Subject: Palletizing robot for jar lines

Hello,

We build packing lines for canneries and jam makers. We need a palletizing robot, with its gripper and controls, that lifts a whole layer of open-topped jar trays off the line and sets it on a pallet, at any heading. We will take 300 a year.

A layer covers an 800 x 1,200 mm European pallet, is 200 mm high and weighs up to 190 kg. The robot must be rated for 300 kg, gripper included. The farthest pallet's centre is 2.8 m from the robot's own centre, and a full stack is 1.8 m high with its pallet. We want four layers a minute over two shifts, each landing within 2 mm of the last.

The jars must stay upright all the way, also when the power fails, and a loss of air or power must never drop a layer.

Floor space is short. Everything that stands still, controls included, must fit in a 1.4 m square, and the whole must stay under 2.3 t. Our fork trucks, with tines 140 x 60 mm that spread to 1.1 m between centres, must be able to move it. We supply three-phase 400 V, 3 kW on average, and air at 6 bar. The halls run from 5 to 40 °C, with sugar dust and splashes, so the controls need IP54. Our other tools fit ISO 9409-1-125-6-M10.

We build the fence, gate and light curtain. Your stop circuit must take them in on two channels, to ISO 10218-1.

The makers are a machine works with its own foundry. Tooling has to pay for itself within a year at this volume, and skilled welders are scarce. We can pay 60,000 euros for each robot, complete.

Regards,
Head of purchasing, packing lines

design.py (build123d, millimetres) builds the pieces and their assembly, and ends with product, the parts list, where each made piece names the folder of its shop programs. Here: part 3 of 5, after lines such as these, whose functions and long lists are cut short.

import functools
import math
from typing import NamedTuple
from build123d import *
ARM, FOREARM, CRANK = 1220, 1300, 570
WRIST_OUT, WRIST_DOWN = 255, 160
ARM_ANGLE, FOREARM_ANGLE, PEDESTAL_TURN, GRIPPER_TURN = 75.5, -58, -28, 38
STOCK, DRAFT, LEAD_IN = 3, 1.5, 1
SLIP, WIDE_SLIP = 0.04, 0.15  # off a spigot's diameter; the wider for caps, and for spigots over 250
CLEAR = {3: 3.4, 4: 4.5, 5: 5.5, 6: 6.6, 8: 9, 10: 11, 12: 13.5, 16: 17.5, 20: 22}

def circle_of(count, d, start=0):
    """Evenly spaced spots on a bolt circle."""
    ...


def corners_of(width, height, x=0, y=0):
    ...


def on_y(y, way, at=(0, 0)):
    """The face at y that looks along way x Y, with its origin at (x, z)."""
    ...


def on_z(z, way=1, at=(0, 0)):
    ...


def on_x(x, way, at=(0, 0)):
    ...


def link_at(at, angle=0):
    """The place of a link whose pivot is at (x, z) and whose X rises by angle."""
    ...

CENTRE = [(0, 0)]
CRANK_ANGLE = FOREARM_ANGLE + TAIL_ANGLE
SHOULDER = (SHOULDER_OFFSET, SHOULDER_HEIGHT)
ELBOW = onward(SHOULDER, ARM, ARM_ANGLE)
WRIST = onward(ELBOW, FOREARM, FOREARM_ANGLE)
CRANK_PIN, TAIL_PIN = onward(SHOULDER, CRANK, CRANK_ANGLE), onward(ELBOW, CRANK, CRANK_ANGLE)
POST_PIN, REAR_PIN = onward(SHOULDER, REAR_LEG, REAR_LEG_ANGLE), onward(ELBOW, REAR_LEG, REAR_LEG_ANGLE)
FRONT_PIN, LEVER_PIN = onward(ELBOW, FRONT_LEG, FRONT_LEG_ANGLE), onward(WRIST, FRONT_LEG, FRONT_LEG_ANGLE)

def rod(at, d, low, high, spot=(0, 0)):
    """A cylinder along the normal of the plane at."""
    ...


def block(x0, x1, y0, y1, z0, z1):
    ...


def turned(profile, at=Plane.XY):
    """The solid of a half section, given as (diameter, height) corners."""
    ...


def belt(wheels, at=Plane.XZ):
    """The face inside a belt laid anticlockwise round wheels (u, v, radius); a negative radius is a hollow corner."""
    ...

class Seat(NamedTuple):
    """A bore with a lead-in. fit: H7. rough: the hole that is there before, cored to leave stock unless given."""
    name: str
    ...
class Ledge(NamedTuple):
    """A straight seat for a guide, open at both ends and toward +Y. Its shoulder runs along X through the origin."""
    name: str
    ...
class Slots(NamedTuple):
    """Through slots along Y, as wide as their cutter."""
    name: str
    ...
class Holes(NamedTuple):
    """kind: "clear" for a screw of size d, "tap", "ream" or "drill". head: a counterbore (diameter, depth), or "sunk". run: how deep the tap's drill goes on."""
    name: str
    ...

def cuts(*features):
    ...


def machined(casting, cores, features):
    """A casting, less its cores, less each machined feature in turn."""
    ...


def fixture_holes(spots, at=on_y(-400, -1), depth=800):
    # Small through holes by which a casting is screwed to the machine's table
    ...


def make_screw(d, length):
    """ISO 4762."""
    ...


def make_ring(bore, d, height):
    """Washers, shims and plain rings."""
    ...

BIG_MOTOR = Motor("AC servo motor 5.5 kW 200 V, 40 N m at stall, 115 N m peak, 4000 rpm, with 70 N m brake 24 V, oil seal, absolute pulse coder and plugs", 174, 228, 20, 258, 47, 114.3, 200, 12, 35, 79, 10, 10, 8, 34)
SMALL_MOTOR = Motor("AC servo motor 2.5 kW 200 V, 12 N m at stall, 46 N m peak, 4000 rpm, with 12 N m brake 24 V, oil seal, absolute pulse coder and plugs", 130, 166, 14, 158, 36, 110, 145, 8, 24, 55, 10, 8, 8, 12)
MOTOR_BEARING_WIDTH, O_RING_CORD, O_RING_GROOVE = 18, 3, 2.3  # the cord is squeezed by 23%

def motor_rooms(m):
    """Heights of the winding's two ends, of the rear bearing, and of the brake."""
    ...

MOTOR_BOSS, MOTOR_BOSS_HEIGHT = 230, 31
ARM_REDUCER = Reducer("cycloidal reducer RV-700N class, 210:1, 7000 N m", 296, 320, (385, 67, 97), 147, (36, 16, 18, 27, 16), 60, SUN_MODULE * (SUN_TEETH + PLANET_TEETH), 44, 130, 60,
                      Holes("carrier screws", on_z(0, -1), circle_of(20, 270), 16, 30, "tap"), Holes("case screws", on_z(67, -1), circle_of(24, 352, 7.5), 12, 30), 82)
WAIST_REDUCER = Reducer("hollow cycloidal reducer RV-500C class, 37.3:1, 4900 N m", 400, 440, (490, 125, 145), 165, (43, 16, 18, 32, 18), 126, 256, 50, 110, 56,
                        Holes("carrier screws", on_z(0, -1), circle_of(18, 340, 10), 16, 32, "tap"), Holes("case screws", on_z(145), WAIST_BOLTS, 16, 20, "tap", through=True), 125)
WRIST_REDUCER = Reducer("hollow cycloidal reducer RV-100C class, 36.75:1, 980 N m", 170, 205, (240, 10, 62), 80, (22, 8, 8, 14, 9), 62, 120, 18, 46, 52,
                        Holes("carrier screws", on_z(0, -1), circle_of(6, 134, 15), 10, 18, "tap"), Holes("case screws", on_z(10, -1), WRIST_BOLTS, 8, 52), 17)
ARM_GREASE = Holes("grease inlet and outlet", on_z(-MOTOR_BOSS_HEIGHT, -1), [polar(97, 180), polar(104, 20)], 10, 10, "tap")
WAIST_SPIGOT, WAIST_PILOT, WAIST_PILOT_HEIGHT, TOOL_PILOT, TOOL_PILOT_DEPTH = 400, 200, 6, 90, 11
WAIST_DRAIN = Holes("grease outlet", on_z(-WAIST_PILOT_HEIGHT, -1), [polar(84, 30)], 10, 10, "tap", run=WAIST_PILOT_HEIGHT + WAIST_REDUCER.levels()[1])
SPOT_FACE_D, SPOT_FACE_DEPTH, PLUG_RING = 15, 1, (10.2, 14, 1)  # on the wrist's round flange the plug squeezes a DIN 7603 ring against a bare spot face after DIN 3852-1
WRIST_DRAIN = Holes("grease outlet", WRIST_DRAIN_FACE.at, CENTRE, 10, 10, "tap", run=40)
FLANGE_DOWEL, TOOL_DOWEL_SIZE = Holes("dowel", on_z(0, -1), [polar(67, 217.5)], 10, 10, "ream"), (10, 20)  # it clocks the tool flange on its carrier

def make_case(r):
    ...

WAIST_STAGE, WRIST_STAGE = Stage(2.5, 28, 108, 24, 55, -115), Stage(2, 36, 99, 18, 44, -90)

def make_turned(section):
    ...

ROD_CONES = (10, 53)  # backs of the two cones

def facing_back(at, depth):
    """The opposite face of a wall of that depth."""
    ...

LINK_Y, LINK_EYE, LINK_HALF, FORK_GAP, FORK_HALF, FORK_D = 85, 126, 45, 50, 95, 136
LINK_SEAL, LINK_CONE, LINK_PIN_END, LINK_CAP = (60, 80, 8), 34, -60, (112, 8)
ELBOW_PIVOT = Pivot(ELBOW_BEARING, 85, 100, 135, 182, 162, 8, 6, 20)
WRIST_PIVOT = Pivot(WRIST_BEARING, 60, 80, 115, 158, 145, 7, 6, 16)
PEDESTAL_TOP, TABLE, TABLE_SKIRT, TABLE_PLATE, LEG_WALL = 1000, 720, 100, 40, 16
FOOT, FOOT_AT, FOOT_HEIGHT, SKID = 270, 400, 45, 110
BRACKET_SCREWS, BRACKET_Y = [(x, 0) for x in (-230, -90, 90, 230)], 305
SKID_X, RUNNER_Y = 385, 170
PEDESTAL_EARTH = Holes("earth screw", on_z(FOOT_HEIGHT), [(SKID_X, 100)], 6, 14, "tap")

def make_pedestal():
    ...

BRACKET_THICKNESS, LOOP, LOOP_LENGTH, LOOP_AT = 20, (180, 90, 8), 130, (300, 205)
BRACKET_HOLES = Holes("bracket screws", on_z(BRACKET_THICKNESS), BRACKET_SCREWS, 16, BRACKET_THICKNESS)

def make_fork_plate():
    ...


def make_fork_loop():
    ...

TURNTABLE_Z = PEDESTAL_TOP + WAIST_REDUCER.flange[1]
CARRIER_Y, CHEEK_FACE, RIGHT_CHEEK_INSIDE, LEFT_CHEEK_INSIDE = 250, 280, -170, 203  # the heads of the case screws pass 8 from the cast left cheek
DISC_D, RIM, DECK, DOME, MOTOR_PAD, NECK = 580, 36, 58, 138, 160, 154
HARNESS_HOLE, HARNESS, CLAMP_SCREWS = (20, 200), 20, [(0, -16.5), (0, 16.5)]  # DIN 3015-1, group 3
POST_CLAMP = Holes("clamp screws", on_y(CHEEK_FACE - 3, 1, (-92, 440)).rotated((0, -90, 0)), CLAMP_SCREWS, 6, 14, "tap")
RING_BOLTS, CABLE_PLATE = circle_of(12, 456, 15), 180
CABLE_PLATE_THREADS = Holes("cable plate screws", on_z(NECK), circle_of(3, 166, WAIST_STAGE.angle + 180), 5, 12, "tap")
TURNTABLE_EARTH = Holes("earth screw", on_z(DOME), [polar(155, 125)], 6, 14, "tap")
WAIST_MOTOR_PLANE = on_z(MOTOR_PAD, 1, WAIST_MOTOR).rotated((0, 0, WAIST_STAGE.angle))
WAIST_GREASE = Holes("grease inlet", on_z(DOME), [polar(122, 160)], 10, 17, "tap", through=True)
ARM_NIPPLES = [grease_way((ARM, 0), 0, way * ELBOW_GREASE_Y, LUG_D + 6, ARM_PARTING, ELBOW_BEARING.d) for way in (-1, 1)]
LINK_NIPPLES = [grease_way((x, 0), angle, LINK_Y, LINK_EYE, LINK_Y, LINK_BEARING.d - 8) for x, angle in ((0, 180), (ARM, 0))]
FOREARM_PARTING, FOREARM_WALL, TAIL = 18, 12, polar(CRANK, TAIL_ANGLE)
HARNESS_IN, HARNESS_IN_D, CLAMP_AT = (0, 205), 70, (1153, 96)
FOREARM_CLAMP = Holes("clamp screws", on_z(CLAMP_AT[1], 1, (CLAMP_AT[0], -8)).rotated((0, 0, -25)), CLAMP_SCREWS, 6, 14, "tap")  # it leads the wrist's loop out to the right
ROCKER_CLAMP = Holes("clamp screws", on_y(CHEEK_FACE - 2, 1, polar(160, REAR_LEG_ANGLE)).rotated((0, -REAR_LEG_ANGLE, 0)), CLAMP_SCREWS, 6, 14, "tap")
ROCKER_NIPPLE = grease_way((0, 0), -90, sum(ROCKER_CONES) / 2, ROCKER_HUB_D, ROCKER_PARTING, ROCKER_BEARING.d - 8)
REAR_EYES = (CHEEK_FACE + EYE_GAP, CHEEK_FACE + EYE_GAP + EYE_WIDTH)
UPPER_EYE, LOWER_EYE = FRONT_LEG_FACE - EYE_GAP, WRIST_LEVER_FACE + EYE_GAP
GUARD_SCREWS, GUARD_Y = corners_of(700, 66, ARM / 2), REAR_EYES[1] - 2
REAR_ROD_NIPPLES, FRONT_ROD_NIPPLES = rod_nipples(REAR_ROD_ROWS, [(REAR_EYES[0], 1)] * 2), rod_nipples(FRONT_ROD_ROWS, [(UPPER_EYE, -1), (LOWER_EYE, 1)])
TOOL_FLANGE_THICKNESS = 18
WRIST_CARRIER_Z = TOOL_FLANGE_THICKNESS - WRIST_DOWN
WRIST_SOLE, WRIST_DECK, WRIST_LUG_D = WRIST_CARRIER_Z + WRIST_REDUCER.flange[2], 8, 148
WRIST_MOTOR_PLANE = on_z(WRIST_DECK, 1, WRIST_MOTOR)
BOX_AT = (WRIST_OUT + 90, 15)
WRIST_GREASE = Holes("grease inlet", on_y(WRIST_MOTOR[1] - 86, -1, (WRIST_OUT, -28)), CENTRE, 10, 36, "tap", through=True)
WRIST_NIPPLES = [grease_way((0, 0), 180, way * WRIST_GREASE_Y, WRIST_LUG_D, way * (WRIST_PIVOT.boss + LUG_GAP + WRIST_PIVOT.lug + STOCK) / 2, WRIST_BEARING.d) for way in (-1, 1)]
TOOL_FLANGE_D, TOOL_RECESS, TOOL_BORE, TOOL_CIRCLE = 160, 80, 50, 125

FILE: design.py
TOOL_FLANGE = [(TOOL_RECESS + 2, 0), (TOOL_FLANGE_D - 2, 0), (TOOL_FLANGE_D, 1), (TOOL_FLANGE_D, TOOL_FLANGE_THICKNESS), (TOOL_PILOT - SLIP, TOOL_FLANGE_THICKNESS),
               (TOOL_PILOT - SLIP, TOOL_FLANGE_THICKNESS + 3), (TOOL_PILOT - 2, TOOL_FLANGE_THICKNESS + 4), (TOOL_BORE, TOOL_FLANGE_THICKNESS + 4), (TOOL_BORE, 8), (TOOL_RECESS, 8), (TOOL_RECESS, 1)]
TOOL_DOWEL = [(0, TOOL_CIRCLE / 2)]
TOOL_FLANGE_HOLES = [Holes("carrier screws", on_z(0, -1), WRIST_REDUCER.carrier_holes.spots, 10, TOOL_FLANGE_THICKNESS, head=(18, 11.5)),
                     Holes("tool screws", on_z(0, -1), circle_of(6, TOOL_CIRCLE), 10, TOOL_FLANGE_THICKNESS, "tap", through=True),
                     Holes("dowel", on_z(0, -1), [(x, -y) for x, y in TOOL_DOWEL], 10, 10, "ream"),
                     Holes("carrier's dowel", on_z(0, -1), FLANGE_DOWEL.spots, 10, TOOL_FLANGE_THICKNESS, "ream", through=True)]


def make_tool_flange():
    with BuildPart() as flange:
        add(make_turned(TOOL_FLANGE))
        add(cuts(*TOOL_FLANGE_HOLES), mode=Mode.SUBTRACT)
    return flange.part


# ---------------------------------------------------------------- Cable guard and clamps
GUARD_LENGTH, GUARD_SHEET, GUARD_INSIDE, GUARD_HEIGHT, GUARD_WIDTH = 760, 2, 38, 24, 88
GUARD_HOLES = Holes("guard screws", on_y(GUARD_Y + GUARD_SHEET, 1), GUARD_SCREWS, 6, GUARD_SHEET)


def folded(corners, thickness, radius):
    """The section of a sheet whose middle line runs through the corners, bent to that inner radius."""
    with BuildSketch() as section:
        with BuildLine():
            FilletPolyline(*corners, radius=radius + thickness / 2)
        trace(line_width=thickness)
    return section.sketch


def make_cable_guard():
    foot, crown, side = GUARD_Y + GUARD_SHEET / 2, GUARD_Y + GUARD_HEIGHT + GUARD_SHEET / 2, (GUARD_INSIDE + GUARD_SHEET) / 2
    hat = folded([(foot, -GUARD_WIDTH / 2), (foot, -side), (crown, -side), (crown, side), (foot, side), (foot, GUARD_WIDTH / 2)], GUARD_SHEET, GUARD_SHEET)
    with BuildPart() as guard:
        extrude(on_x((ARM - GUARD_LENGTH) / 2, 1) * hat, GUARD_LENGTH, (1, 0, 0))
        add(cuts(GUARD_HOLES), mode=Mode.SUBTRACT)
    return guard.part


CLAMP_HEIGHT, CLAMP_BORE = 36, HARNESS - 1  # it squeezes the harness's sheath


def make_clamp():
    """DIN 3015-1 block clamp of group 3; the harness runs along X."""
    with BuildPart() as clamp:
        with BuildSketch():
            RectangleRounded(30, 50, 5)
        extrude(amount=CLAMP_HEIGHT)
        add(rod(on_x(0, 1, (0, CLAMP_HEIGHT / 2)), CLAMP_BORE, -15, 15), mode=Mode.SUBTRACT)
        add(cuts(Holes("screws", on_z(CLAMP_HEIGHT), CLAMP_SCREWS, 6, CLAMP_HEIGHT)), mode=Mode.SUBTRACT)
    return clamp.part


EDGE_GROMMET_AT = 84  # over the forearm's left wall


def make_edge_grommet():
    """It lines the hole where the harness enters the forearm."""
    d = HARNESS_IN_D
    with BuildPart() as grommet:
        add(turned([(d - 8, -16), (d - 2, -16), (d + 1, -12), (d + 1, 0), (d + 12, 0), (d + 10, 4), (d - 4, 4), (d - 10, -2), (d - 10, -12)]))
    return grommet.part


BOX = (56, 80, 144)
BOX_SOCKETS = {"harness": (on_x(-BOX[0] / 2 - 10, -1, (18, 60)), 30), "signals": (on_x(-BOX[0] / 2 - 10, -1, (-22, 90)), 16), "air": (on_x(-BOX[0] / 2 - 10, -1, (-8, 120)), 16),
               "power": (on_x(BOX[0] / 2 + 10, 1, (-22, 50)), 26), "coder": (on_z(BOX[2] + 10, 1, (12, 10)), 20)}


def make_wrist_box():
    """The junction box in which the wrist harness ends, with sockets for the motor, the tool's signals and air."""
    with BuildPart() as box:
        with BuildSketch():
            RectangleRounded(*BOX[:2], 6)
        extrude(amount=BOX[2])
        fillet(box.edges().group_by(Axis.Z)[-1], 4)
        with BuildSketch():
            RectangleRounded(24, 122, 6)
        extrude(amount=4)
        add(block(4 - BOX[0] / 2, BOX[0] / 2 - 4, 4 - BOX[1] / 2, BOX[1] / 2 - 4, 6, BOX[2] - 6), mode=Mode.SUBTRACT)
        add([rod(at, d, -11, 0) for at, d in BOX_SOCKETS.values()])
        add(cuts(Holes("screws", on_z(4), [(0, -52), (0, 52)], 6, 4)), mode=Mode.SUBTRACT)
    return box.part


# ---------------------------------------------------------------- Layer gripper: z = 0 is the tool flange's face, the jaws close along Y
ADAPTER_D, ADAPTER_NECK, ADAPTER_HEIGHT, ADAPTER_FLANGE, ADAPTER_FOOT, ADAPTER_BORE = 150, 98, 78, 14, 18, 56
ADAPTER = [(ADAPTER_BORE, 5), (TOOL_RECESS - 2, 5), (TOOL_RECESS - SLIP, 4), (TOOL_RECESS - SLIP, 0), (ADAPTER_D, 0), (ADAPTER_D, -ADAPTER_FLANGE), (ADAPTER_NECK, -ADAPTER_FLANGE),
           (ADAPTER_NECK, ADAPTER_FOOT - ADAPTER_HEIGHT), (ADAPTER_D, ADAPTER_FOOT - ADAPTER_HEIGHT), (ADAPTER_D, -ADAPTER_HEIGHT),
           (TOOL_RECESS - SLIP, -ADAPTER_HEIGHT), (TOOL_RECESS - SLIP, -ADAPTER_HEIGHT - 4), (TOOL_RECESS - 2, -ADAPTER_HEIGHT - 5), (ADAPTER_BORE, -ADAPTER_HEIGHT - 5)]  # a pilot and a dowel at each end
ADAPTER_HOLES = [Holes("tool screws", on_z(0), circle_of(6, TOOL_CIRCLE), 10, ADAPTER_FLANGE), Holes("dowel", on_z(0), TOOL_DOWEL, 10, ADAPTER_FLANGE, "ream", through=True),
                 Holes("deck screws", on_z(-ADAPTER_HEIGHT, -1), circle_of(6, TOOL_CIRCLE), 12, ADAPTER_FOOT, "tap", through=True),
                 Holes("deck's dowel", on_z(-ADAPTER_HEIGHT, -1), [(x, -y) for x, y in TOOL_DOWEL], 10, 10, "ream")]
FRAME, FRAME_PLATE, CROSS_PLATE, FRAME_EDGE, FRAME_SOLE, DECK_PLATE, DECK_SIDE = (930, 1080), 4, 5, -116, -240, 12, 380
FRAME_TOP, FRAME_INSIDE, FRAME_RADIUS = -ADAPTER_HEIGHT, FRAME[1] / 2 - FRAME_PLATE, 5
RAIL_AT, RAIL_LENGTH, RAIL_END, RAIL_HEIGHT, GUIDE_HEIGHT, SIDE_FLANGE = 438, 340, 530, 17.5, 30, 52  # size 20 profile rail
# Rails and carriages lie on seats that are milled, each pair in one set-up, after frame and jaws are welded
RAIL_WIDTH, CARRIAGE_WIDTH, SEAT_BAR, SEAT_LIP, REBATE = 20, 44, (30, 12), (6, 3), 2
SEAT_FACE, SEAT_THICKNESS = FRAME_SOLE - REBATE, SEAT_BAR[1] - SEAT_LIP[1]
RAIL_SCREWS, CARRIAGES, CARRIAGE_SCREWS = [(0, RAIL_END - 20 - 60 * k) for k in range(6)], (300, 488), corners_of(32, 36)
JAW_STROKE, JAW_FACE, JAW_WIDTH, JAW_SOLE, JAW_PLATE, PANEL, PAD, PAD_HEIGHT = 60, 640, 860, -585, 10, 12, 6, 215
JAW_TOP, JAW_SPAN, GUSSET, GUSSET_PLATE, GUSSETS = FRAME_SOLE - GUIDE_HEIGHT, (262, 750), 85, 6, (-400, -270, 0, 270, 400)
# A box beam and three ribs take the grip's moment to the carriages and the lug; at 4400 N no weld of a jaw sees over 26 MPa
JAW_BEAM, RIB, RIB_DEPTH, RIB_KNEE, RIBS = (60, 80, 4), 15, 90, 480, (-RAIL_AT, 0, RAIL_AT)
PISTON_Z, CYLINDER, PISTON_ROD, LUG = -175, (115, 127, 100), 25, (90, 20, 125)  # ISO 21287 compact cylinder: side, length, bore
CYLINDER_Y = DECK_SIDE / 2 + CROSS_PLATE
PISTON_END, COUPLER = CYLINDER_Y + CYLINDER[1] + JAW_STROKE + 10, (32, 45, 16)  # a self-aligning coupler, which keeps side loads off the rod: diameter, length, stud
LUG_Y = PISTON_END + COUPLER[1]
CYLINDER_THREADS = Holes("cylinder screws", on_y(CYLINDER_Y, -1, (0, PISTON_Z)), corners_of(89, 89), 10, 20, "tap")
PISTON_THREAD, COUPLER_THREAD = Holes("coupler", on_y(PISTON_END, 1, (0, PISTON_Z)), CENTRE, 12, 22, "tap"), Holes("lug screw", on_z(COUPLER[1]), CENTRE, 12, 20, "tap")
SWITCH_AT, SWITCH_Z, SWITCH = (CYLINDER_Y + 28 + JAW_STROKE, CYLINDER_Y + 28), PISTON_Z - 30, (5, 26, 6)  # the far cylinder's reed switch reports open jaws, the near one's jaws shut on nothing
LUG_HOLE = Holes("lug screw", on_y(LUG[1], 1, (0, PISTON_Z - JAW_TOP)), CENTRE, 12, LUG[1])
CARRIAGE_THREADS = Holes("jaw screws", on_z(-GUIDE_HEIGHT, -1), CARRIAGE_SCREWS, 5, 8, "tap")
VALVE_AT, VALVE = (130, 0), (40, 120, 36)
# A lever and two links keep the jaws in step, so that the layer stays centred while it is swung
LEVER_TIP, JAW_PIN, BAR, BUSH, JOURNAL = (80, JAW_STROKE / 2), (80, 345), 8, (16, 18, 24, 1), 10  # bush: bore, outside, flange and its thickness
BRIDGE_SOLE = FRAME_SOLE - DECK_PLATE
LEVER_SOLE, LINK_SOLE, TIE_LENGTH = BRIDGE_SOLE - 0.5 - BAR, JAW_TOP + BUSH[3], JAW_PIN[1] - LEVER_TIP[1]
JAW_PIN_SECTION = [(0, -28), (10, -28), (12, -27), (12, 0), (BUSH[0] - 0.05, 0), (BUSH[0] - 0.05, JOURNAL), (24, JOURNAL), (24, JOURNAL + 7), (22, JOURNAL + 8), (0, JOURNAL + 8)]
JAW_PIN_THREAD, JAW_PIN_SOCKET = {"male": True, "d": 12, "pitch": 1.75, "from": [0, 0, -28], "to": [0, 0, -6]}, (8, 5)
BRIDGE_HOLE, JAW_PIN_HOLE = Holes("pin", on_z(BRIDGE_SOLE, -1), CENTRE, 12.1, DECK_PLATE, "drill"), Holes("pin", on_z(JAW_TOP), [JAW_PIN], 12.1, JAW_PLATE, "drill")
LEVER_HOLES = [Holes("bush", on_z(BAR), CENTRE, BUSH[1], BAR, "ream", through=True), Holes("pins", on_z(BAR), [LEVER_TIP, (-LEVER_TIP[0], -LEVER_TIP[1])], 12.1, BAR, "drill")]
TIE_HOLES = Holes("bushes", on_z(BAR), [(0, 0), (0, TIE_LENGTH)], BUSH[1], BAR, "ream", through=True)
DECK_HOLES = [Holes("deck screws", on_z(FRAME_TOP - DECK_PLATE, -1), circle_of(6, TOOL_CIRCLE), 12, DECK_PLATE),
              Holes("valve screws", on_z(FRAME_TOP, 1, VALVE_AT), [(0, -24), (0, 24)], 5, DECK_PLATE, "tap", through=True)]
DECK_CUTS = [Seat("adapter's pilot", on_z(FRAME_TOP), TOOL_RECESS, DECK_PLATE), Holes("dowel", on_z(FRAME_TOP), TOOL_DOWEL, 10, DECK_PLATE, "ream", through=True), DECK_HOLES[1]]
DECK_FIXTURE, DECK_WINDOWS = fixture_holes(corners_of(100, 300), on_z(FRAME_TOP), DECK_PLATE), (corners_of(250, 250), 106)
SIDE_PLATE_HOLES = Holes("run-outs of the taps", on_z(SEAT_FACE + SEAT_THICKNESS, -1, (RAIL_AT, 0)), [(0, s * y) for _, y in RAIL_SCREWS for s in (1, -1)], 6, FRAME_PLATE, "drill")
JAW_SEATS = [Ledge("seat of the carriages", Plane((s * (RAIL_AT - CARRIAGE_WIDTH / 2 - play), sum(JAW_SPAN) / 2, JAW_TOP - REBATE), (0, -s, 0), (0, 0, 1)), JAW_SPAN[1] - JAW_SPAN[0], 53, REBATE)
             for s, play in ((1, 0), (-1, 1))]  # one shoulder sets the jaw square, the other stands clear
JAW_WINDOW = [(367, 332), (367, 532), (105, 532), (150, 332)]
JAW_FIXTURE = fixture_holes([(s * x, y) for s in (1, -1) for x, y in ((80, 290), (60, 420), (335, 720))], on_z(JAW_TOP), JAW_PLATE)
JAW_HOLES = Holes("jaw screws", on_z(JAW_TOP - JAW_PLATE, -1), [(s * RAIL_AT + u, -y + v) for s in (1, -1) for y in CARRIAGES for u, v in CARRIAGE_SCREWS], 5, JAW_PLATE)
PANEL_SLOTS = Slots("slots", on_z(PANEL), [(48 * k, JAW_SOLE + 75) for k in range(-7, 8)], 100, 8, PANEL)
RIB_VENT = Holes("vent", on_z(RIB / 2), [(JAW_FACE + PAD - JAW_BEAM[0] / 2, -JAW_BEAM[1] / 2)], 10, RIB, "drill")
SIDE_WINDOWS, SIDE_WINDOW, SIDE_WINDOW_Z = (-390, -130, 130, 390), (150, 56), -175


def make_adapter():
    with BuildPart() as adapter:
        add(make_turned(ADAPTER))
        add(cuts(*ADAPTER_HOLES), mode=Mode.SUBTRACT)
    return adapter.part


def deck_blank():
    with BuildPart() as deck:
        with BuildSketch(on_z(FRAME_TOP - DECK_PLATE)):
            Rectangle(DECK_SIDE, DECK_SIDE)
            Circle(TOOL_RECESS / 2 - STOCK, mode=Mode.SUBTRACT)
            with Locations(DECK_WINDOWS[0]):
                Circle(DECK_WINDOWS[1] / 2, mode=Mode.SUBTRACT)
        extrude(amount=DECK_PLATE)
        add(cuts(DECK_HOLES[0], DECK_FIXTURE), mode=Mode.SUBTRACT)
    return deck.part


def make_deck():
    return machined(deck_blank(), [], DECK_CUTS)


def make_beam_plate(half, crown, top):
    """A frame plate whose top falls from the deck to the frame's edge, with two windows in each wing and one in the middle, through which a key reaches the lug's screw."""
    with BuildPart() as plate:
        with BuildSketch():
            Polygon((-half, FRAME_SOLE), (half, FRAME_SOLE), (half, FRAME_EDGE), (crown, top), (-crown, top), (-half, FRAME_EDGE), align=None)
            for s in (1, -1):
                for corners in (((half - 60, -140), (half - 200, -210), (half - 45, -210)), ((half - 125, -138), (half - 250, -132), (half - 250, -199))):
                    add(belt([(s * u, v, 9) for u, v in corners][::s], Plane.XY), mode=Mode.SUBTRACT)
            with Locations((0, PISTON_Z)):
                Circle(25, mode=Mode.SUBTRACT)
        extrude(amount=FRAME_PLATE)
    return plate.part


def make_keel():
    return make_beam_plate(FRAME_INSIDE, CYLINDER_Y, FRAME_TOP)


def make_end_plate():
    return make_beam_plate(FRAME[0] / 2, 110, FRAME_EDGE + 14)


def make_cross_plate():
    with BuildPart() as plate:
        with BuildSketch():
            with Locations((0, (FRAME_TOP + FRAME_SOLE) / 2)):
                Rectangle(DECK_SIDE, FRAME_TOP - FRAME_SOLE)
            with Locations((0, PISTON_Z)):
                with Locations(CYLINDER_THREADS.spots):
                    Circle(CLEAR[10] / 2, mode=Mode.SUBTRACT)
                with GridLocations(240, 0, 2, 1):
                    Circle(40, mode=Mode.SUBTRACT)
        extrude(amount=CROSS_PLATE)
    return plate.part


def make_side_plate():
    web, sole = (FRAME[0] - FRAME_PLATE) / 2, SEAT_FACE + SEAT_THICKNESS + FRAME_PLATE / 2
    angle = folded([(web, FRAME_EDGE), (web, sole), (FRAME[0] / 2 - SIDE_FLANGE, sole)], FRAME_PLATE, FRAME_RADIUS)
    with BuildPart() as plate:
        extrude(on_y(FRAME_INSIDE, -1) * angle, 2 * FRAME_INSIDE, (0, -1, 0))
        with BuildSketch(on_x(FRAME[0] / 2, 1)):
            with Locations([(y, SIDE_WINDOW_Z) for y in SIDE_WINDOWS]):
                RectangleRounded(*SIDE_WINDOW, 15)
        extrude(amount=-FRAME_PLATE, mode=Mode.SUBTRACT)
        add(cuts(SIDE_PLATE_HOLES), mode=Mode.SUBTRACT)
    return plate.part


RAIL_HOLES = Holes("rail screws", on_z(-RAIL_HEIGHT, -1), [(0, RAIL_END - RAIL_LENGTH / 2 - y) for _, y in RAIL_SCREWS], 5, RAIL_HEIGHT, head=(9.5, 8.5))


SEAT_CUTS = [Ledge("rails' seat", Plane((-RAIL_WIDTH / 2, 0, 0), (0, 1, 0), (0, 0, -1)), 2 * RAIL_END, SEAT_BAR[0] - SEAT_LIP[0], SEAT_LIP[1]),
             Holes("rail screws", on_z(0, -1), sorted(SIDE_PLATE_HOLES.spots), 5, SEAT_THICKNESS, "tap", through=True)]
SEAT_MIDDLE = (SEAT_BAR[0] / 2 - RAIL_WIDTH / 2 - SEAT_LIP[0], 0, SEAT_BAR[1] / 2 - SEAT_LIP[1])


def make_rail_seat():
    """A bar under the whole of the side plate's flange, so that no seam ends where the grip bends the frame; both rails of a side are pushed against its lip."""
    with BuildPart() as seat:
        with Locations(SEAT_MIDDLE):
            Box(SEAT_BAR[0], 2 * RAIL_END, SEAT_BAR[1])
        add(cuts(*SEAT_CUTS), mode=Mode.SUBTRACT)
    return seat.part


def rail_section(play=0):
    half = RAIL_WIDTH / 2
    side = [(half, 0), (half, -5), (half - 2.5, -7.5), (half - 2.5, -10), (half, -12.5), (half, -RAIL_HEIGHT - play)]
    return Face(Wire.make_polygon([(u + play, 0, z) for u, z in side] + [(-u - play, 0, z) for u, z in side[::-1]]))


def make_rail():
    with BuildPart() as rail:
        extrude(rail_section(), RAIL_LENGTH / 2, (0, 1, 0), both=True)
        add(cuts(RAIL_HOLES), mode=Mode.SUBTRACT)
    return rail.part


def make_carriage():
    with BuildPart() as carriage:
        add(block(-CARRIAGE_WIDTH / 2, CARRIAGE_WIDTH / 2, -38.5, 38.5, -GUIDE_HEIGHT, -4.6))
        extrude(rail_section(0.02), 40, (0, 1, 0), both=True, mode=Mode.SUBTRACT)
        add(cuts(CARRIAGE_THREADS), mode=Mode.SUBTRACT)
    return carriage.part


def make_cylinder():
    side, length, bore = CYLINDER
    axis = on_y(CYLINDER_Y, 1, (0, PISTON_Z))
    with BuildPart() as cylinder:
        with BuildSketch(axis):
            RectangleRounded(side, side, 12)
        extrude(amount=length)
        add([rod(axis, bore, 14, 14 + JAW_STROKE + 28), rod(axis, PISTON_ROD + 0.06, 20, length)], mode=Mode.SUBTRACT)
        add([rod(on_x(side / 2, 1, (CYLINDER_Y + y, PISTON_Z)), 14, -1, 14) for y in (12, length - 12)])  # push-in fittings
        add(cuts(CYLINDER_THREADS), mode=Mode.SUBTRACT)
    return cylinder.part


def make_piston():
    front = 14 + JAW_STROKE + 28
    with BuildPart() as piston:
        add(turned([(0, front - 28), (CYLINDER[2] - 0.06, front - 28), (CYLINDER[2] - 0.06, front), (PISTON_ROD, front), (PISTON_ROD, PISTON_END - CYLINDER_Y), (0, PISTON_END - CYLINDER_Y)],
                   on_y(CYLINDER_Y, 1, (0, PISTON_Z))))
        add(cuts(PISTON_THREAD), mode=Mode.SUBTRACT)
    return piston.part


def make_coupler():
    d, length, stud = COUPLER
    with BuildPart() as coupler:
        add(turned([(0, -stud), (12, -stud), (12, 10), (d - 4, 10), (d, 12), (d, length - 2), (d - 4, length), (0, length)]))
        with BuildSketch():
            RegularPolygon(9.5, 6, major_radius=False)
        extrude(amount=10)
        add(cuts(COUPLER_THREAD), mode=Mode.SUBTRACT)
    return coupler.part


def make_cylinder_switch():
    with BuildPart() as switch:
        Box(*SWITCH, align=(Align.MIN, Align.CENTER, Align.CENTER))
    return switch.part


VALVE_HOLES = Holes("valve screws", on_z(-VALVE[2], -1), DECK_HOLES[1].spots, 5, VALVE[2])
VALVE_PORTS = Holes("pressure switch and bleed valve", on_z(-VALVE[2], -1), [(0, -46), (0, 46)], 10, 10, "tap")  # M10 x 1, both behind the non-return valve
PRESSURE_SWITCH, BLEED_VALVE = (22, 40), (16, 24)


def make_valve():
    with BuildPart() as valve:
        Box(*VALVE, align=(Align.CENTER, Align.CENTER, Align.MAX))
        chamfer(valve.edges().filter_by(Axis.Y), 3)
        add([rod(on_x(-VALVE[0] / 2, -1, (y, -18)), 14, -1, 12) for y in (-40, 0)])  # socket and air inlet
        add([rod(on_y(s * VALVE[1] / 2, s, (x, -18)), 14, -1, 12) for s in (1, -1) for x in (-10, 10)])
        add(rod(on_z(-VALVE[2], -1), 14, -1, 12))  # socket of the three switches
        add(cuts(VALVE_HOLES, VALVE_PORTS), mode=Mode.SUBTRACT)
    return valve.part

def make_fitting(d, height):
    """A pressure switch or a bleed valve, on its threaded stem."""
    with BuildPart() as fitting:
        add(turned([(0, -8), (10, -8), (10, 8), (d, 8), (d, height - 2), (d - 4, height), (0, height)]))
        with BuildSketch():
            RegularPolygon(7, 6, major_radius=False)
        extrude(amount=8)
    return fitting.part


def jaw_blank():
    with BuildPart() as plate:
        with BuildSketch(on_z(JAW_TOP - JAW_PLATE)):
            with Locations((0, sum(JAW_SPAN) / 2)):
                RectangleRounded(2 * RAIL_AT + 60, JAW_SPAN[1] - JAW_SPAN[0], 15)
            for s in (1, -1):
                add(belt([(s * x, y, 40) for x, y in JAW_WINDOW][::s], on_z(0)), mode=Mode.SUBTRACT)
        extrude(amount=JAW_PLATE)
        add(cuts(JAW_FIXTURE), mode=Mode.SUBTRACT)
    return plate.part


def make_jaw_plate():
    return machined(jaw_blank(), [], [*JAW_SEATS, JAW_HOLES, JAW_PIN_HOLE])


def make_jaw_beam():
    width, height, wall = JAW_BEAM
    with BuildPart() as tube:
        with BuildSketch():
            Rectangle(width, height)
            Rectangle(width - 2 * wall, height - 2 * wall, mode=Mode.SUBTRACT)
        extrude(amount=(RAIL_AT - RIB) / 2, both=True)
    return tube.part


def make_jaw_rib():
    """It closes the beam's end, with a vent for the welder."""
    back = JAW_FACE + PAD
    with BuildPart() as rib:
        with BuildSketch():
            Polygon((JAW_SPAN[0] + 10, 0), (JAW_SPAN[0] + 10, -20), (RIB_KNEE, -RIB_DEPTH), (back, -RIB_DEPTH), (back, 0), align=None)
        extrude(amount=RIB / 2, both=True)
        add(cuts(RIB_VENT), mode=Mode.SUBTRACT)
    return rib.part


def make_bridge():
    """It ties the cross plates together under the cylinders, and carries the lever."""
    quarter = [(21, 66), (75, CYLINDER_Y - 40), (75, CYLINDER_Y)]
    half = [*quarter, *((-x, y) for x, y in quarter[::-1])]
    with BuildPart() as bridge:
        with BuildSketch(on_z(BRIDGE_SOLE)):
            Polygon(*half, *((-x, -y) for x, y in half), align=None)
        extrude(amount=DECK_PLATE)
        add(cuts(BRIDGE_HOLE), mode=Mode.SUBTRACT)
    return bridge.part


def make_jaw_lever():
    x, y = LEVER_TIP
    with BuildPart() as lever:
        extrude(belt([(x, y, 19), (0, 0, 33), (-x, -y, 19), (0, 0, 33)], Plane.XY), BAR, (0, 0, 1))
        add(cuts(*LEVER_HOLES), mode=Mode.SUBTRACT)
    return lever.part


def make_jaw_link():
    with BuildPart() as link:
        with BuildSketch(on_z(0, 1, (0, TIE_LENGTH / 2))):
            SlotCenterToCenter(TIE_LENGTH, 36, rotation=90)
        extrude(amount=BAR)
        add(cuts(TIE_HOLES), mode=Mode.SUBTRACT)
    return link.part


def make_bush():
    """z = 0 is the back of its flange."""
    bore, d, flange, thickness = BUSH
    with BuildPart() as bush:
        add(turned([(bore, -thickness), (flange, -thickness), (flange, 0), (d + 0.04, 0), (d + 0.04, BAR), (bore, BAR)]))
    return bush.part


def panel_blank():
    top = JAW_TOP - JAW_PLATE
    with BuildPart() as panel:
        with BuildSketch() as outline:
            with Locations((0, (top + JAW_SOLE) / 2)):
                Rectangle(JAW_WIDTH, top - JAW_SOLE)
            fillet(outline.vertices().group_by(Axis.Y)[0], 10)
        extrude(amount=PANEL)
    return panel.part


def make_jaw_panel():
    return machined(panel_blank(), [], [PANEL_SLOTS])


def make_jaw_pad():
    with BuildPart() as pad:
        with BuildSketch(on_z(0, 1, (0, JAW_SOLE + PAD_HEIGHT / 2))):
            RectangleRounded(JAW_WIDTH, PAD_HEIGHT, 10)
        extrude(amount=PAD)
    return pad.part


def make_gusset():
    with BuildPart() as gusset:
        with BuildSketch():
            Polygon((10, 0), (GUSSET, 0), (GUSSET, 12), (12, GUSSET), (0, GUSSET), (0, 10), align=None)
        extrude(amount=GUSSET_PLATE / 2, both=True)
    return gusset.part


def make_lug():
    with BuildPart() as lug:
        Box(*LUG, align=(Align.CENTER, Align.MIN, Align.MIN))
        add(cuts(LUG_HOLE), mode=Mode.SUBTRACT)
    return lug.part


# ---------------------------------------------------------------- Controller, between the pedestal's legs
CABINET, CABINET_SHEET, END_SHEET, FRONT_SHEET, RUNNER, DOOR_DEPTH, OPENING = (600, 470, 470), 2, 3, 5, (860, 50, 10), 13, (410, 396)
DOOR_SHEET, DOOR_SCREW_SPAN = 3, 436  # on its six screws, with the heat exchanger on it, the door rings well above the motors' 67 Hz
CABINET_FLOOR = FOOT_HEIGHT + RUNNER[2]
CABINET_MIDDLE, CABINET_ROOF, CABINET_END = CABINET_FLOOR + CABINET[2] / 2, CABINET_FLOOR + CABINET[2], CABINET[0] / 2
GROMMET_HOLE, DOOR_SIDE, DOOR_SPACER, TOOTHED_WASHER = 96, CABINET[1] - 4, (5.3, 10, DOOR_DEPTH - DOOR_SHEET), (6.4, 11, 0.7)
POWER, CODER, EARTH = 13, 8, 5  # the two cables of a main motor; an earth lead of 6 mm2
BUNDLE = {"waist power": (-27, 2, POWER), "waist coder": (-22, 18, CODER), "shoulder power": (20, -18, POWER), "shoulder coder": (28, 0, CODER),
          "elbow power": (8, 12, POWER), "elbow coder": (20, 24, CODER), "harness": (-8, -18, HARNESS), "earth": (-8, 30, EARTH)}  # x, y and diameter of what goes up through the waist
# The case is closed all round: a gasket seals the door, and a heat exchanger on it takes the heat out without letting air in
GASKET = (*(side + 2 for side in OPENING), 12, 14)  # inside both ways, width, free height: the spacers let it be squeezed to 10
HINGE_AT, HINGE_HEIGHTS, HINGE = (-CABINET_END - FRONT_SHEET - 6, CABINET[1] / 2 + 6), (130, 450), (12, 40, 7, 20)  # barrel and pin: diameter, length
BACK_INSIDE, DOOR_FACE = CABINET_END, -CABINET_END - FRONT_SHEET - DOOR_DEPTH


class Unit(NamedTuple):
    """A bought box that four screws draw against a wall. at: the wall's face under it. lead: the hole in the wall for its wires, which its collar lines."""
    rating: str
    at: Plane
    size: tuple
    screw: int
    wall: float
    kg: float
    lead: float = 0
    more: tuple = ()  # sockets beside those in its middle row

    def threads(self):
        return Holes("screws", on_z(0, -1), corners_of(self.size[0] - 20, self.size[1] - 20), self.screw, 2 * self.screw + 2, "tap")

    def wall_holes(self):
        behind = facing_back(self.at, self.wall)
        return [Holes("screws", behind, self.threads().spots, self.screw, self.wall), *([Holes("wires", behind, CENTRE, self.lead, self.wall, "drill")] if self.lead else [])]

    def spot(self, u=0, v=0, behind=False):
        """The mouth of a socket on its face, or of the one at its back."""
        return self.at.from_local_coords((u, v, 0 if behind else self.size[2] + 8))


AMPLIFIER = Unit("six-axis servo amplifier 200 V, 160 A peak an axis, with 24 V brake drivers", on_x(BACK_INSIDE, -1, (0, 400)), (380, 170, 170), 6, END_SHEET, 14, more=((-60, -55), (30, -55)))
PROCESSOR = Unit("main processor unit with 24 V 10 A supply and I/O", on_x(BACK_INSIDE, -1, (-120, 200)), (150, 190, 170), 5, END_SHEET, 5, more=((0, -50), (0, 50)))
CONTACTORS = Unit("pair of contactors 400 V 40 A in series, with mirror contacts, coils 24 V 0.2 A", on_x(BACK_INSIDE, -1, (20, 145)), (90, 90, 95), 5, END_SHEET, 1.2, more=((-10, 30),))
INLET = Unit("mains inlet, 3 x 400 V 32 A and earth, keyed", on_x(BACK_INSIDE + END_SHEET, 1, (150, 112)), (70, 50, 40), 4, END_SHEET, 0.3, 36)
AIR_INLET = Unit("air inlet with shut-off valve, filter and regulator, 6 bar", on_x(BACK_INSIDE + END_SHEET, 1, (0, 250)), (60, 60, 70), 4, END_SHEET, 0.5, 16)
CONNECTOR = Unit("connector block of the wrist harness, keyed, for motor, encoder, 24 V signals and air", on_z(CABINET_FLOOR + CABINET_SHEET, 1, (20, 0)).rotated((0, 0, 90)), (215, 56, 40), 5, CABINET_SHEET, 0.8)
TRANSFORMER = Unit("transformer 400 to 200 V three-phase, 13 kVA, insulation class H, with thermostat and a fused 4 A control tap", on_z(CABINET_FLOOR + CABINET_SHEET, 1, (-120, 0)), (190, 260, 210), 8, CABINET_SHEET, 62)
FAN = Unit("air-to-air heat exchanger 45 W/K with two fans, 24 V 40 W, IP54", on_x(DOOR_FACE, -1, (10, 250)), (230, 280, 70), 5, DOOR_SHEET, 5, 170)
BREAKER = Unit("main breaker 400 V 20 A, set to 18 A, for transformer inrush, with lockable rotary handle, IP54", on_y(CABINET[1] / 2, 1, (40, 440)), (80, 90, 45), 5, CABINET_SHEET, 1, 40)
RESISTOR = Unit("braking resistor 6 ohm 1600 W with thermostat, in a ventilated guard, IP54", on_y(-CABINET[1] / 2, -1, (-70, 320)), (340, 300, 100), 6, CABINET_SHEET, 7, 20)
# The robot is worked and stopped from outside its cell. The operator's box with its pendant, and the switches of fence and light curtain, plug in here
LINE_SOCKET, SAFETY_SOCKET, OPERATOR_SOCKET = (Unit(f"keyed socket 24 V 6 A, {poles} poles, IP65, for {what}", on_y(CABINET[1] / 2, 1, (70, z)), (70, 50, 40), 4, CABINET_SHEET, 0.2, 20) for poles, what, z in (
    (24, "the line's signals and network", 142), (8, "the cell's emergency stops, gate and light curtain", 214), (24, "the operator's box and teach pendant", 286)))
STOP_BUTTON = Unit("emergency stop button, two channels, 24 V 3 A", on_x(DOOR_FACE, -1, (-150, 310)), (64, 64, 24), 4, DOOR_SHEET, 0.2, 22)
BATTERIES = Unit("battery case with four alkaline D cells, 6 V, 1 A fuse and blocking diode", on_x(DOOR_FACE, -1, (-150, 170)), (80, 150, 45), 4, DOOR_SHEET, 0.8, 16)
BACK_UNITS, DOOR_UNITS = (AMPLIFIER, PROCESSOR, CONTACTORS, INLET, AIR_INLET), (FAN, STOP_BUTTON, BATTERIES)
FLOOR_UNITS, LEFT_UNITS = (CONNECTOR, TRANSFORMER), (BREAKER, LINE_SOCKET, SAFETY_SOCKET, OPERATOR_SOCKET)
BOARD, BOARD_THICKNESS, STANDOFF, BOARD_SCREWS = (150, 110), 1.6, 10, [*corners_of(140, 100), (0, 50), (0, -50)]
BOARD_WALL = on_x(BACK_INSIDE, -1, (125, 250))
BOARD_TERMINALS = {"processor": (35, 36), "coils": (35, -36), "button": (-52, 0), "safety": (-35, -36), "operator": (-35, 36)}
EARTH_HOLES = [Holes("earth stud", at, CENTRE, 6, wall) for at, wall in  # for the mains' earth alone, for the bonding leads, and on the door
               ((on_x(BACK_INSIDE + END_SHEET, 1, (90, 108)), END_SHEET), (on_x(BACK_INSIDE + END_SHEET, 1, (195, 165)), END_SHEET), (on_x(DOOR_FACE, -1, (170, 440)), DOOR_SHEET))]
DOOR_SCREWS = [*corners_of(DOOR_SCREW_SPAN, DOOR_SCREW_SPAN), (0, DOOR_SCREW_SPAN / 2), (0, -DOOR_SCREW_SPAN / 2)]
FRAME_THREADS = Holes("door screws", on_x(-CABINET_END - FRONT_SHEET, -1, (0, CABINET_MIDDLE)), DOOR_SCREWS, 5, FRONT_SHEET, "tap", through=True)
DOOR_HOLES = [Holes("door screws", on_x(DOOR_FACE, -1, (0, CABINET_MIDDLE)), DOOR_SCREWS, 5, DOOR_SHEET), EARTH_HOLES[2], *(h for unit in DOOR_UNITS for h in unit.wall_holes())]
STANDOFF_HOLES = Holes("standoffs", BOARD_WALL, BOARD_SCREWS, 4.2, END_SHEET, "drill")
RUNNER_HOLES = Holes("runner screws", on_z(RUNNER[2]), [(-SKID_X, 0), (SKID_X, 0)], 10, RUNNER[2], head="sunk")  # the door swings over their heads
ROOF_HOLE = Holes("harness", on_z(CABINET_ROOF), CENTRE, GROMMET_HOLE, CABINET_SHEET, "drill")


def make_unit(unit):
    width, height, depth = unit.size
    with BuildPart() as box:
        with BuildSketch():
            RectangleRounded(width, height, 4)
        extrude(amount=depth)
        if unit is STOP_BUTTON:
            add(turned([(0, depth), (24, depth), (24, depth + 12), (40, depth + 14), (40, depth + 22), (30, depth + 27), (0, depth + 28)]))
        elif unit is BREAKER:
            add([rod(Plane.XY, 56, depth, depth + 8), block(-7, 7, -34, 34, depth, depth + 26)])
        elif unit in (FAN, RESISTOR):
            add([block(25 - width / 2, width / 2 - 25, v - 3, v + 3, depth - 6, depth) for v in range(-108, 109, 18)], mode=Mode.SUBTRACT)
        elif unit is not BATTERIES:
            add([block(u - 14, u + 14, v - 9, v + 9, depth, depth + 8) for u, v in (*((u, 0) for u in sockets(unit)), *unit.more)])
        if unit.lead:
            add(make_ring(unit.lead - 4, unit.lead - 0.6, unit.wall + 3).moved(Pos(0, 0, -unit.wall - 3)))  # insulating collar
        add(cuts(unit.threads()), mode=Mode.SUBTRACT)
    return box.part


def sockets(unit):
    count = max(1, (unit.size[0] - 4) // 36)
    return [36 * (k - (count - 1) / 2) for k in range(count)]


def make_cabinet_half(holes, way):
    """Floor and left side, or roof and right side."""
    side, level = way * (CABINET[1] - CABINET_SHEET) / 2, CABINET_MIDDLE - way * (CABINET[2] - CABINET_SHEET) / 2
    angle = folded([(way * (CABINET_SHEET - CABINET[1] / 2), level), (side, level), (side, CABINET_MIDDLE + way * CABINET[2] / 2)], CABINET_SHEET, CABINET_SHEET)
    with BuildPart() as half:
        extrude(on_x(0, 1) * angle, CABINET_END, (1, 0, 0), both=True)
        add(cuts(*holes), mode=Mode.SUBTRACT)
    return half.part


def make_cabinet_floor():
    return make_cabinet_half([h for unit in (*FLOOR_UNITS, *LEFT_UNITS) for h in unit.wall_holes()], 1)


def make_cabinet_roof():
    return make_cabinet_half([ROOF_HOLE, *RESISTOR.wall_holes()], -1)


def make_cabinet_back():
    with BuildPart() as back:
        with BuildSketch(on_x(BACK_INSIDE, 1, (0, CABINET_MIDDLE))):
            RectangleRounded(*CABINET[1:], 4)
        extrude(amount=END_SHEET)
        add(cuts(STANDOFF_HOLES, *EARTH_HOLES[:2], *(h for unit in BACK_UNITS for h in unit.wall_holes())), mode=Mode.SUBTRACT)
    return back.part


def make_cabinet_frame():
    with BuildPart() as frame:
        with BuildSketch(on_x(-CABINET_END, -1, (0, CABINET_MIDDLE))):
            RectangleRounded(*CABINET[1:], 4)
            RectangleRounded(*OPENING, 10, mode=Mode.SUBTRACT)
        extrude(amount=FRONT_SHEET)
        add(cuts(FRAME_THREADS), mode=Mode.SUBTRACT)
    return frame.part


def make_door():
    """A tray of four flanges, outside its gasket. It hangs on two hinges, opens only with a key for its six screws, and carries nothing over 24 V."""
    side, flat = (DOOR_SIDE - DOOR_SHEET) / 2, DOOR_SIDE / 2 - 2 * DOOR_SHEET
    channel = folded([(-side, DOOR_DEPTH), (-side, DOOR_SHEET / 2), (side, DOOR_SHEET / 2), (side, DOOR_DEPTH)], DOOR_SHEET, DOOR_SHEET)
    with BuildPart() as door:
        for across, along in (((0, 1, 0), (0, 0, -1)), ((0, 0, 1), (0, 1, 0))):
            extrude(Plane((DOOR_FACE, 0, CABINET_MIDDLE), across, along) * channel, flat, along, both=True)
        add(cuts(*DOOR_HOLES), mode=Mode.SUBTRACT)
    return door.part


def make_gasket():
    *inside, width, height = GASKET
    with BuildPart() as gasket:
        with BuildSketch():
            RectangleRounded(*(side + 2 * width for side in inside), 10 + width)
            RectangleRounded(*inside, 10, mode=Mode.SUBTRACT)
        extrude(amount=height)
    return gasket.part


def make_hinge_pin():
    """The lower half of a lift-off hinge; its leaf is welded to the frame's edge."""
    d, length, pin, pin_length = HINGE
    with BuildPart() as half:
        add(turned([(0, -length), (d, -length), (d, 0), (pin, 0), (pin, pin_length - 1), (pin - 2, pin_length), (0, pin_length)]))
        add(block(0, 11, -6, -3, -length, -1))
    return half.part


def make_hinge_socket():
    """The upper half; its leaf is welded to the door's flange."""
    d, length, pin, pin_length = HINGE
    with BuildPart() as half:
        add([rod(Plane.XY, d, 0, length), block(-2, 3, DOOR_SIDE / 2 - HINGE_AT[1], 0, 1, length)])
        add(rod(Plane.XY, pin + 0.2, 0, pin_length + 2), mode=Mode.SUBTRACT)
    return half.part


def make_runner():
    with BuildPart() as runner:
        Box(*RUNNER, align=(Align.CENTER, Align.CENTER, Align.MIN))
        add(cuts(RUNNER_HOLES), mode=Mode.SUBTRACT)
    return runner.part


def make_grommet():
    """A slit rubber plate that grips each cable of the bundle."""
    with BuildPart() as grommet:
        add(turned([(0, 12), (100, 12), (106, 0), (GROMMET_HOLE, 0), (GROMMET_HOLE, -CABINET_SHEET), (100, -CABINET_SHEET), (94, -7), (0, -7)]))
        add([rod(Plane.XY, d + 0.2, -7, 12, (x, y)) for x, y, d in BUNDLE.values()], mode=Mode.SUBTRACT)
    return grommet.part


CABLE_PLATE_HOLES = Holes("screws", on_z(NECK + CABINET_SHEET), CABLE_PLATE_THREADS.spots, 5, CABINET_SHEET)


def make_cable_plate():
    """On the turntable's neck. Its grommet turns the bundle with the waist, so that no twist reaches the motors' plugs"""
    with BuildPart() as plate:
        with BuildSketch(on_z(NECK)):
            Circle(CABLE_PLATE / 2)
            Circle(GROMMET_HOLE / 2, mode=Mode.SUBTRACT)
        extrude(amount=CABINET_SHEET)
        add(cuts(CABLE_PLATE_HOLES), mode=Mode.SUBTRACT)
    return plate.part


def make_stop_board():
    with BuildPart() as board:
        with BuildSketch():
            Rectangle(*BOARD)
            with Locations(BOARD_SCREWS):
                Circle(1.6, mode=Mode.SUBTRACT)
        extrude(amount=BOARD_THICKNESS)
    return board.part


def make_standoff():
    return make_ring(3, 4.2, STANDOFF + END_SHEET)


# ---------------------------------------------------------------- Where the links stand
PEDESTAL_AT, TURNTABLE_AT = Rot(0, 0, PEDESTAL_TURN), Pos(0, 0, TURNTABLE_Z)
ARM_AT, CRANK_AT, LINK_AT = link_at(SHOULDER, ARM_ANGLE), link_at(SHOULDER, CRANK_ANGLE), link_at(CRANK_PIN, ARM_ANGLE)
FOREARM_AT, ROCKER_AT, WRIST_AT = link_at(ELBOW, FOREARM_ANGLE), link_at(ELBOW), link_at(WRIST)
REAR_ROD_AT, FRONT_ROD_AT = link_at(POST_PIN, ARM_ANGLE), link_at(FRONT_PIN, FOREARM_ANGLE)
GRIPPER_AT = WRIST_AT * Pos(WRIST_OUT, 0, -WRIST_DOWN) * Rot(0, 0, GRIPPER_TURN)
OVER, BOTH_SIDES = Rot(180, 0, 0), [Rot(0, 0, 0), Rot(0, 0, 180)]
X, Y, Z = Vector(1, 0, 0), Vector(0, 1, 0), Vector(0, 0, 1)


def up(z):
    return Pos(0, 0, z)


def seats(place, holes, lift=0):
    return [place * seat for seat in holes.seats(lift)]


def way(place, local=Z):
    """A direction of a placed piece, in the product's frame."""
    return (place * Pos(local)).position - place.position


def spot(place, *local):
    return (place * Pos(*local)).position


if __name__ == "__main__":
    brackets = [PEDESTAL_AT * side * Pos(0, BRACKET_Y, PEDESTAL_TOP) for side in BOTH_SIDES]
    waist, wrist = up(PEDESTAL_TOP), WRIST_AT * Pos(WRIST_OUT, 0, WRIST_CARRIER_Z)
    waist_carrier, wrist_carrier = waist * PEDESTAL_AT, GRIPPER_AT * up(TOOL_FLANGE_THICKNESS)
    waist_gear, wrist_gear = (at * Rot(0, 0, s.angle + 180 / s.gear) for at, s in ((waist, WAIST_STAGE), (wrist, WRIST_STAGE)))
    carriers = [on_y(-CARRIER_Y, 1, SHOULDER).location, on_y(CARRIER_Y, -1, SHOULDER).location]  # shoulder, elbow
    cases = [ARM_AT * on_y(-CARRIER_Y, 1).location, CRANK_AT * on_y(CARRIER_Y, -1).location]
    motors = [TURNTABLE_AT * WAIST_MOTOR_PLANE.location, *(on_y(s * (CARRIER_Y + MOTOR_BOSS_HEIGHT), s, SHOULDER).location * Rot(0, 0, 90 * s) for s in (-1, 1))]
    wrist_motor = WRIST_AT * WRIST_MOTOR_PLANE.location
    flange = on_y(-CARRIER_Y, -1, SHOULDER).location
    rod_ends = [on_y(y, s, at).location for y, s, at in ((REAR_EYES[0], 1, POST_PIN), (REAR_EYES[0], 1, REAR_PIN), (UPPER_EYE, -1, FRONT_PIN), (LOWER_EYE, 1, LEVER_PIN))]
    link_ends = [CRANK_AT * on_y(LINK_Y, 1, (CRANK, 0)).location, FOREARM_AT * on_y(LINK_Y, 1, TAIL).location]
    elbow = [ARM_AT * on_y(0, s, (ARM, 0)).location for s in (-1, 1)]  # right, left
    knuckle = [WRIST_AT * on_y(0, s).location for s in (-1, 1)]
    rocker = ROCKER_AT * on_y(0, 1).location
    clamps = [TURNTABLE_AT * POST_CLAMP.at.location, ROCKER_AT * ROCKER_CLAMP.at.location, FOREARM_AT * FOREARM_CLAMP.at.location]
    jaws = [GRIPPER_AT * side for side in BOTH_SIDES]
    rails = [jaw * Pos(s * RAIL_AT, RAIL_END - RAIL_LENGTH / 2, SEAT_FACE) * side for jaw in jaws for s, side in zip((1, -1), BOTH_SIDES)]
    couplers = [jaw * PISTON_THREAD.at.location for jaw in jaws]
    switches = [jaw * Pos(CYLINDER[0] / 2, y, SWITCH_Z) for jaw, y in zip(jaws, SWITCH_AT)]
    valve, box = GRIPPER_AT * Pos(*VALVE_AT, FRAME_TOP - DECK_PLATE), WRIST_AT * Pos(*BOX_AT, WRIST_DECK - 2)
    board = PEDESTAL_AT * BOARD_WALL.offset(STANDOFF).location
    runners = [PEDESTAL_AT * Pos(0, s * RUNNER_Y, FOOT_HEIGHT) for s in (1, -1)]
    hinges = [PEDESTAL_AT * Pos(*HINGE_AT, z) for z in HINGE_HEIGHTS]
    inner_units = {"Amplifier": AMPLIFIER, "Processor": PROCESSOR, "Contactors": CONTACTORS, "Mains inlet": INLET, "Air inlet": AIR_INLET, "Connector block": CONNECTOR, "Transformer": TRANSFORMER}
    side_units = {"Braking resistor": RESISTOR, "Breaker": BREAKER, "Line socket": LINE_SOCKET, "Safety socket": SAFETY_SOCKET, "Operator socket": OPERATOR_SOCKET}
    door_units = {"Fan unit": FAN, "Stop button": STOP_BUTTON, "Battery case": BATTERIES}
    units = {**inner_units, **side_units, **door_units}

    def copies(piece, places):
        return [place * piece for place in places]

    def bearing_levels(r, at):
        return [at * up(r.levels()[0]), at * up(r.levels()[2])]

    def disc_levels(r, at):
        return [at * up(r.levels()[1] + k * (r.stack[2] + 1)) for k in (0, 1)]

    def crank_places(r, at):
        return [at * Rot(0, 0, 120 * k) * Pos(r.crank_circle / 2, 0) * Rot(0, 0, 180) for k in range(3)]

    def motor_bearings(m, at):
        return [at * up(4), at * up(motor_rooms(m)[2] + 2)]

    def unit_screws(size):
        return [place for unit in units.values() if unit.screw == size for place in seats(PEDESTAL_AT, unit.wall_holes()[0])]

    def pair(at, backs):
        """Two bearings back to back, by the backs of their cones."""
        return [at * up(backs[0]), at * up(backs[1]) * OVER]

    rod_bearings = [place for at in rod_ends for place in pair(at, ROD_CONES)]
    link_bearings = [place for at in link_ends for place in pair(at, (-LINK_CONE, LINK_CONE))]
    elbow_bearings, wrist_bearings = [at * up(ELBOW_PIVOT.cone) for at in elbow], [at * up(WRIST_PIVOT.cone) for at in knuckle]
    pinion_ends = [at * up(-m.shaft_length - 0.5) * OVER for at, m in ((motors[0], BIG_MOTOR), (wrist_motor, SMALL_MOTOR))]
    arm_flange, waist_flange = ARM_REDUCER.flange[2], WAIST_REDUCER.flange[2]
    O_RING_SINK = O_RING_CORD / 2 - O_RING_GROOVE
    pivots = [(at, p) for places, p in ((elbow, ELBOW_PIVOT), (knuckle, WRIST_PIVOT)) for at in places]
    grease_ports = [[*seats(TURNTABLE_AT, WAIST_GREASE), *seats(waist_carrier, WAIST_DRAIN)], [*seats(WRIST_AT, WRIST_GREASE), *seats(wrist, WRIST_DRAIN, PLUG_RING[2])],
                    *(seats(at, ARM_GREASE) for at in carriers)]  # inlet, outlet
    pivot_nipples = [seats(at, hole)[0] for at, holes in ((ARM_AT, ARM_NIPPLES), (WRIST_AT, WRIST_NIPPLES), (LINK_AT, LINK_NIPPLES), (REAR_ROD_AT, REAR_ROD_NIPPLES),
                                                          (FRONT_ROD_AT, FRONT_ROD_NIPPLES), (ROCKER_AT, [ROCKER_NIPPLE])) for hole in holes]
    tool_dowels = [at * Plane((*spot, z), (*spot, 0), (0, 0, -1)).location for at, spot, z in (  # flange to adapter, flange to carrier, adapter to deck
        (GRIPPER_AT, TOOL_DOWEL[0], 0), (wrist_carrier * FLANGE_DOWEL.at.location, FLANGE_DOWEL.spots[0], 0), (GRIPPER_AT, TOOL_DOWEL[0], FRAME_TOP))]
    lever, ties = GRIPPER_AT * up(LEVER_SOLE), [at * Pos(*LEVER_TIP, LINK_SOLE) for at in jaws]
    jaw_pins = [(GRIPPER_AT * up(BRIDGE_SOLE) * OVER, DECK_PLATE), *((at * Pos(*LEVER_TIP, LEVER_SOLE) * OVER, BAR) for at in jaws),
                *((at * Pos(*JAW_PIN, JAW_TOP), JAW_PLATE) for at in jaws)]  # each with the thickness that it clamps
    earth_screws = [*seats(PEDESTAL_AT, PEDESTAL_EARTH), *seats(TURNTABLE_AT, TURNTABLE_EARTH)]
    earth_washers = [seats(PEDESTAL_AT, hole, -hole.depth)[0] * OVER for hole in EARTH_HOLES]
    UNDER_JAW = JAW_TOP - JAW_PLATE

    assembly = Compound(children=[
        PEDESTAL_AT * make_pedestal(),  # Pedestal-1
        *copies(make_fork_plate(), brackets),  # Fork plate
        *copies(make_fork_loop(), [at * on_x(s * LOOP_AT[0], 1, (LOOP_AT[1], BRACKET_THICKNESS + LOOP[1] / 2)).location for at in brackets for s in (1, -1)]),  # Fork loop
        *copies(make_screw(16, 45), [place for at in brackets for place in seats(at, BRACKET_HOLES)]),  # Bracket screw
        # Waist
        waist * make_case(WAIST_REDUCER),  # Waist reducer case-1
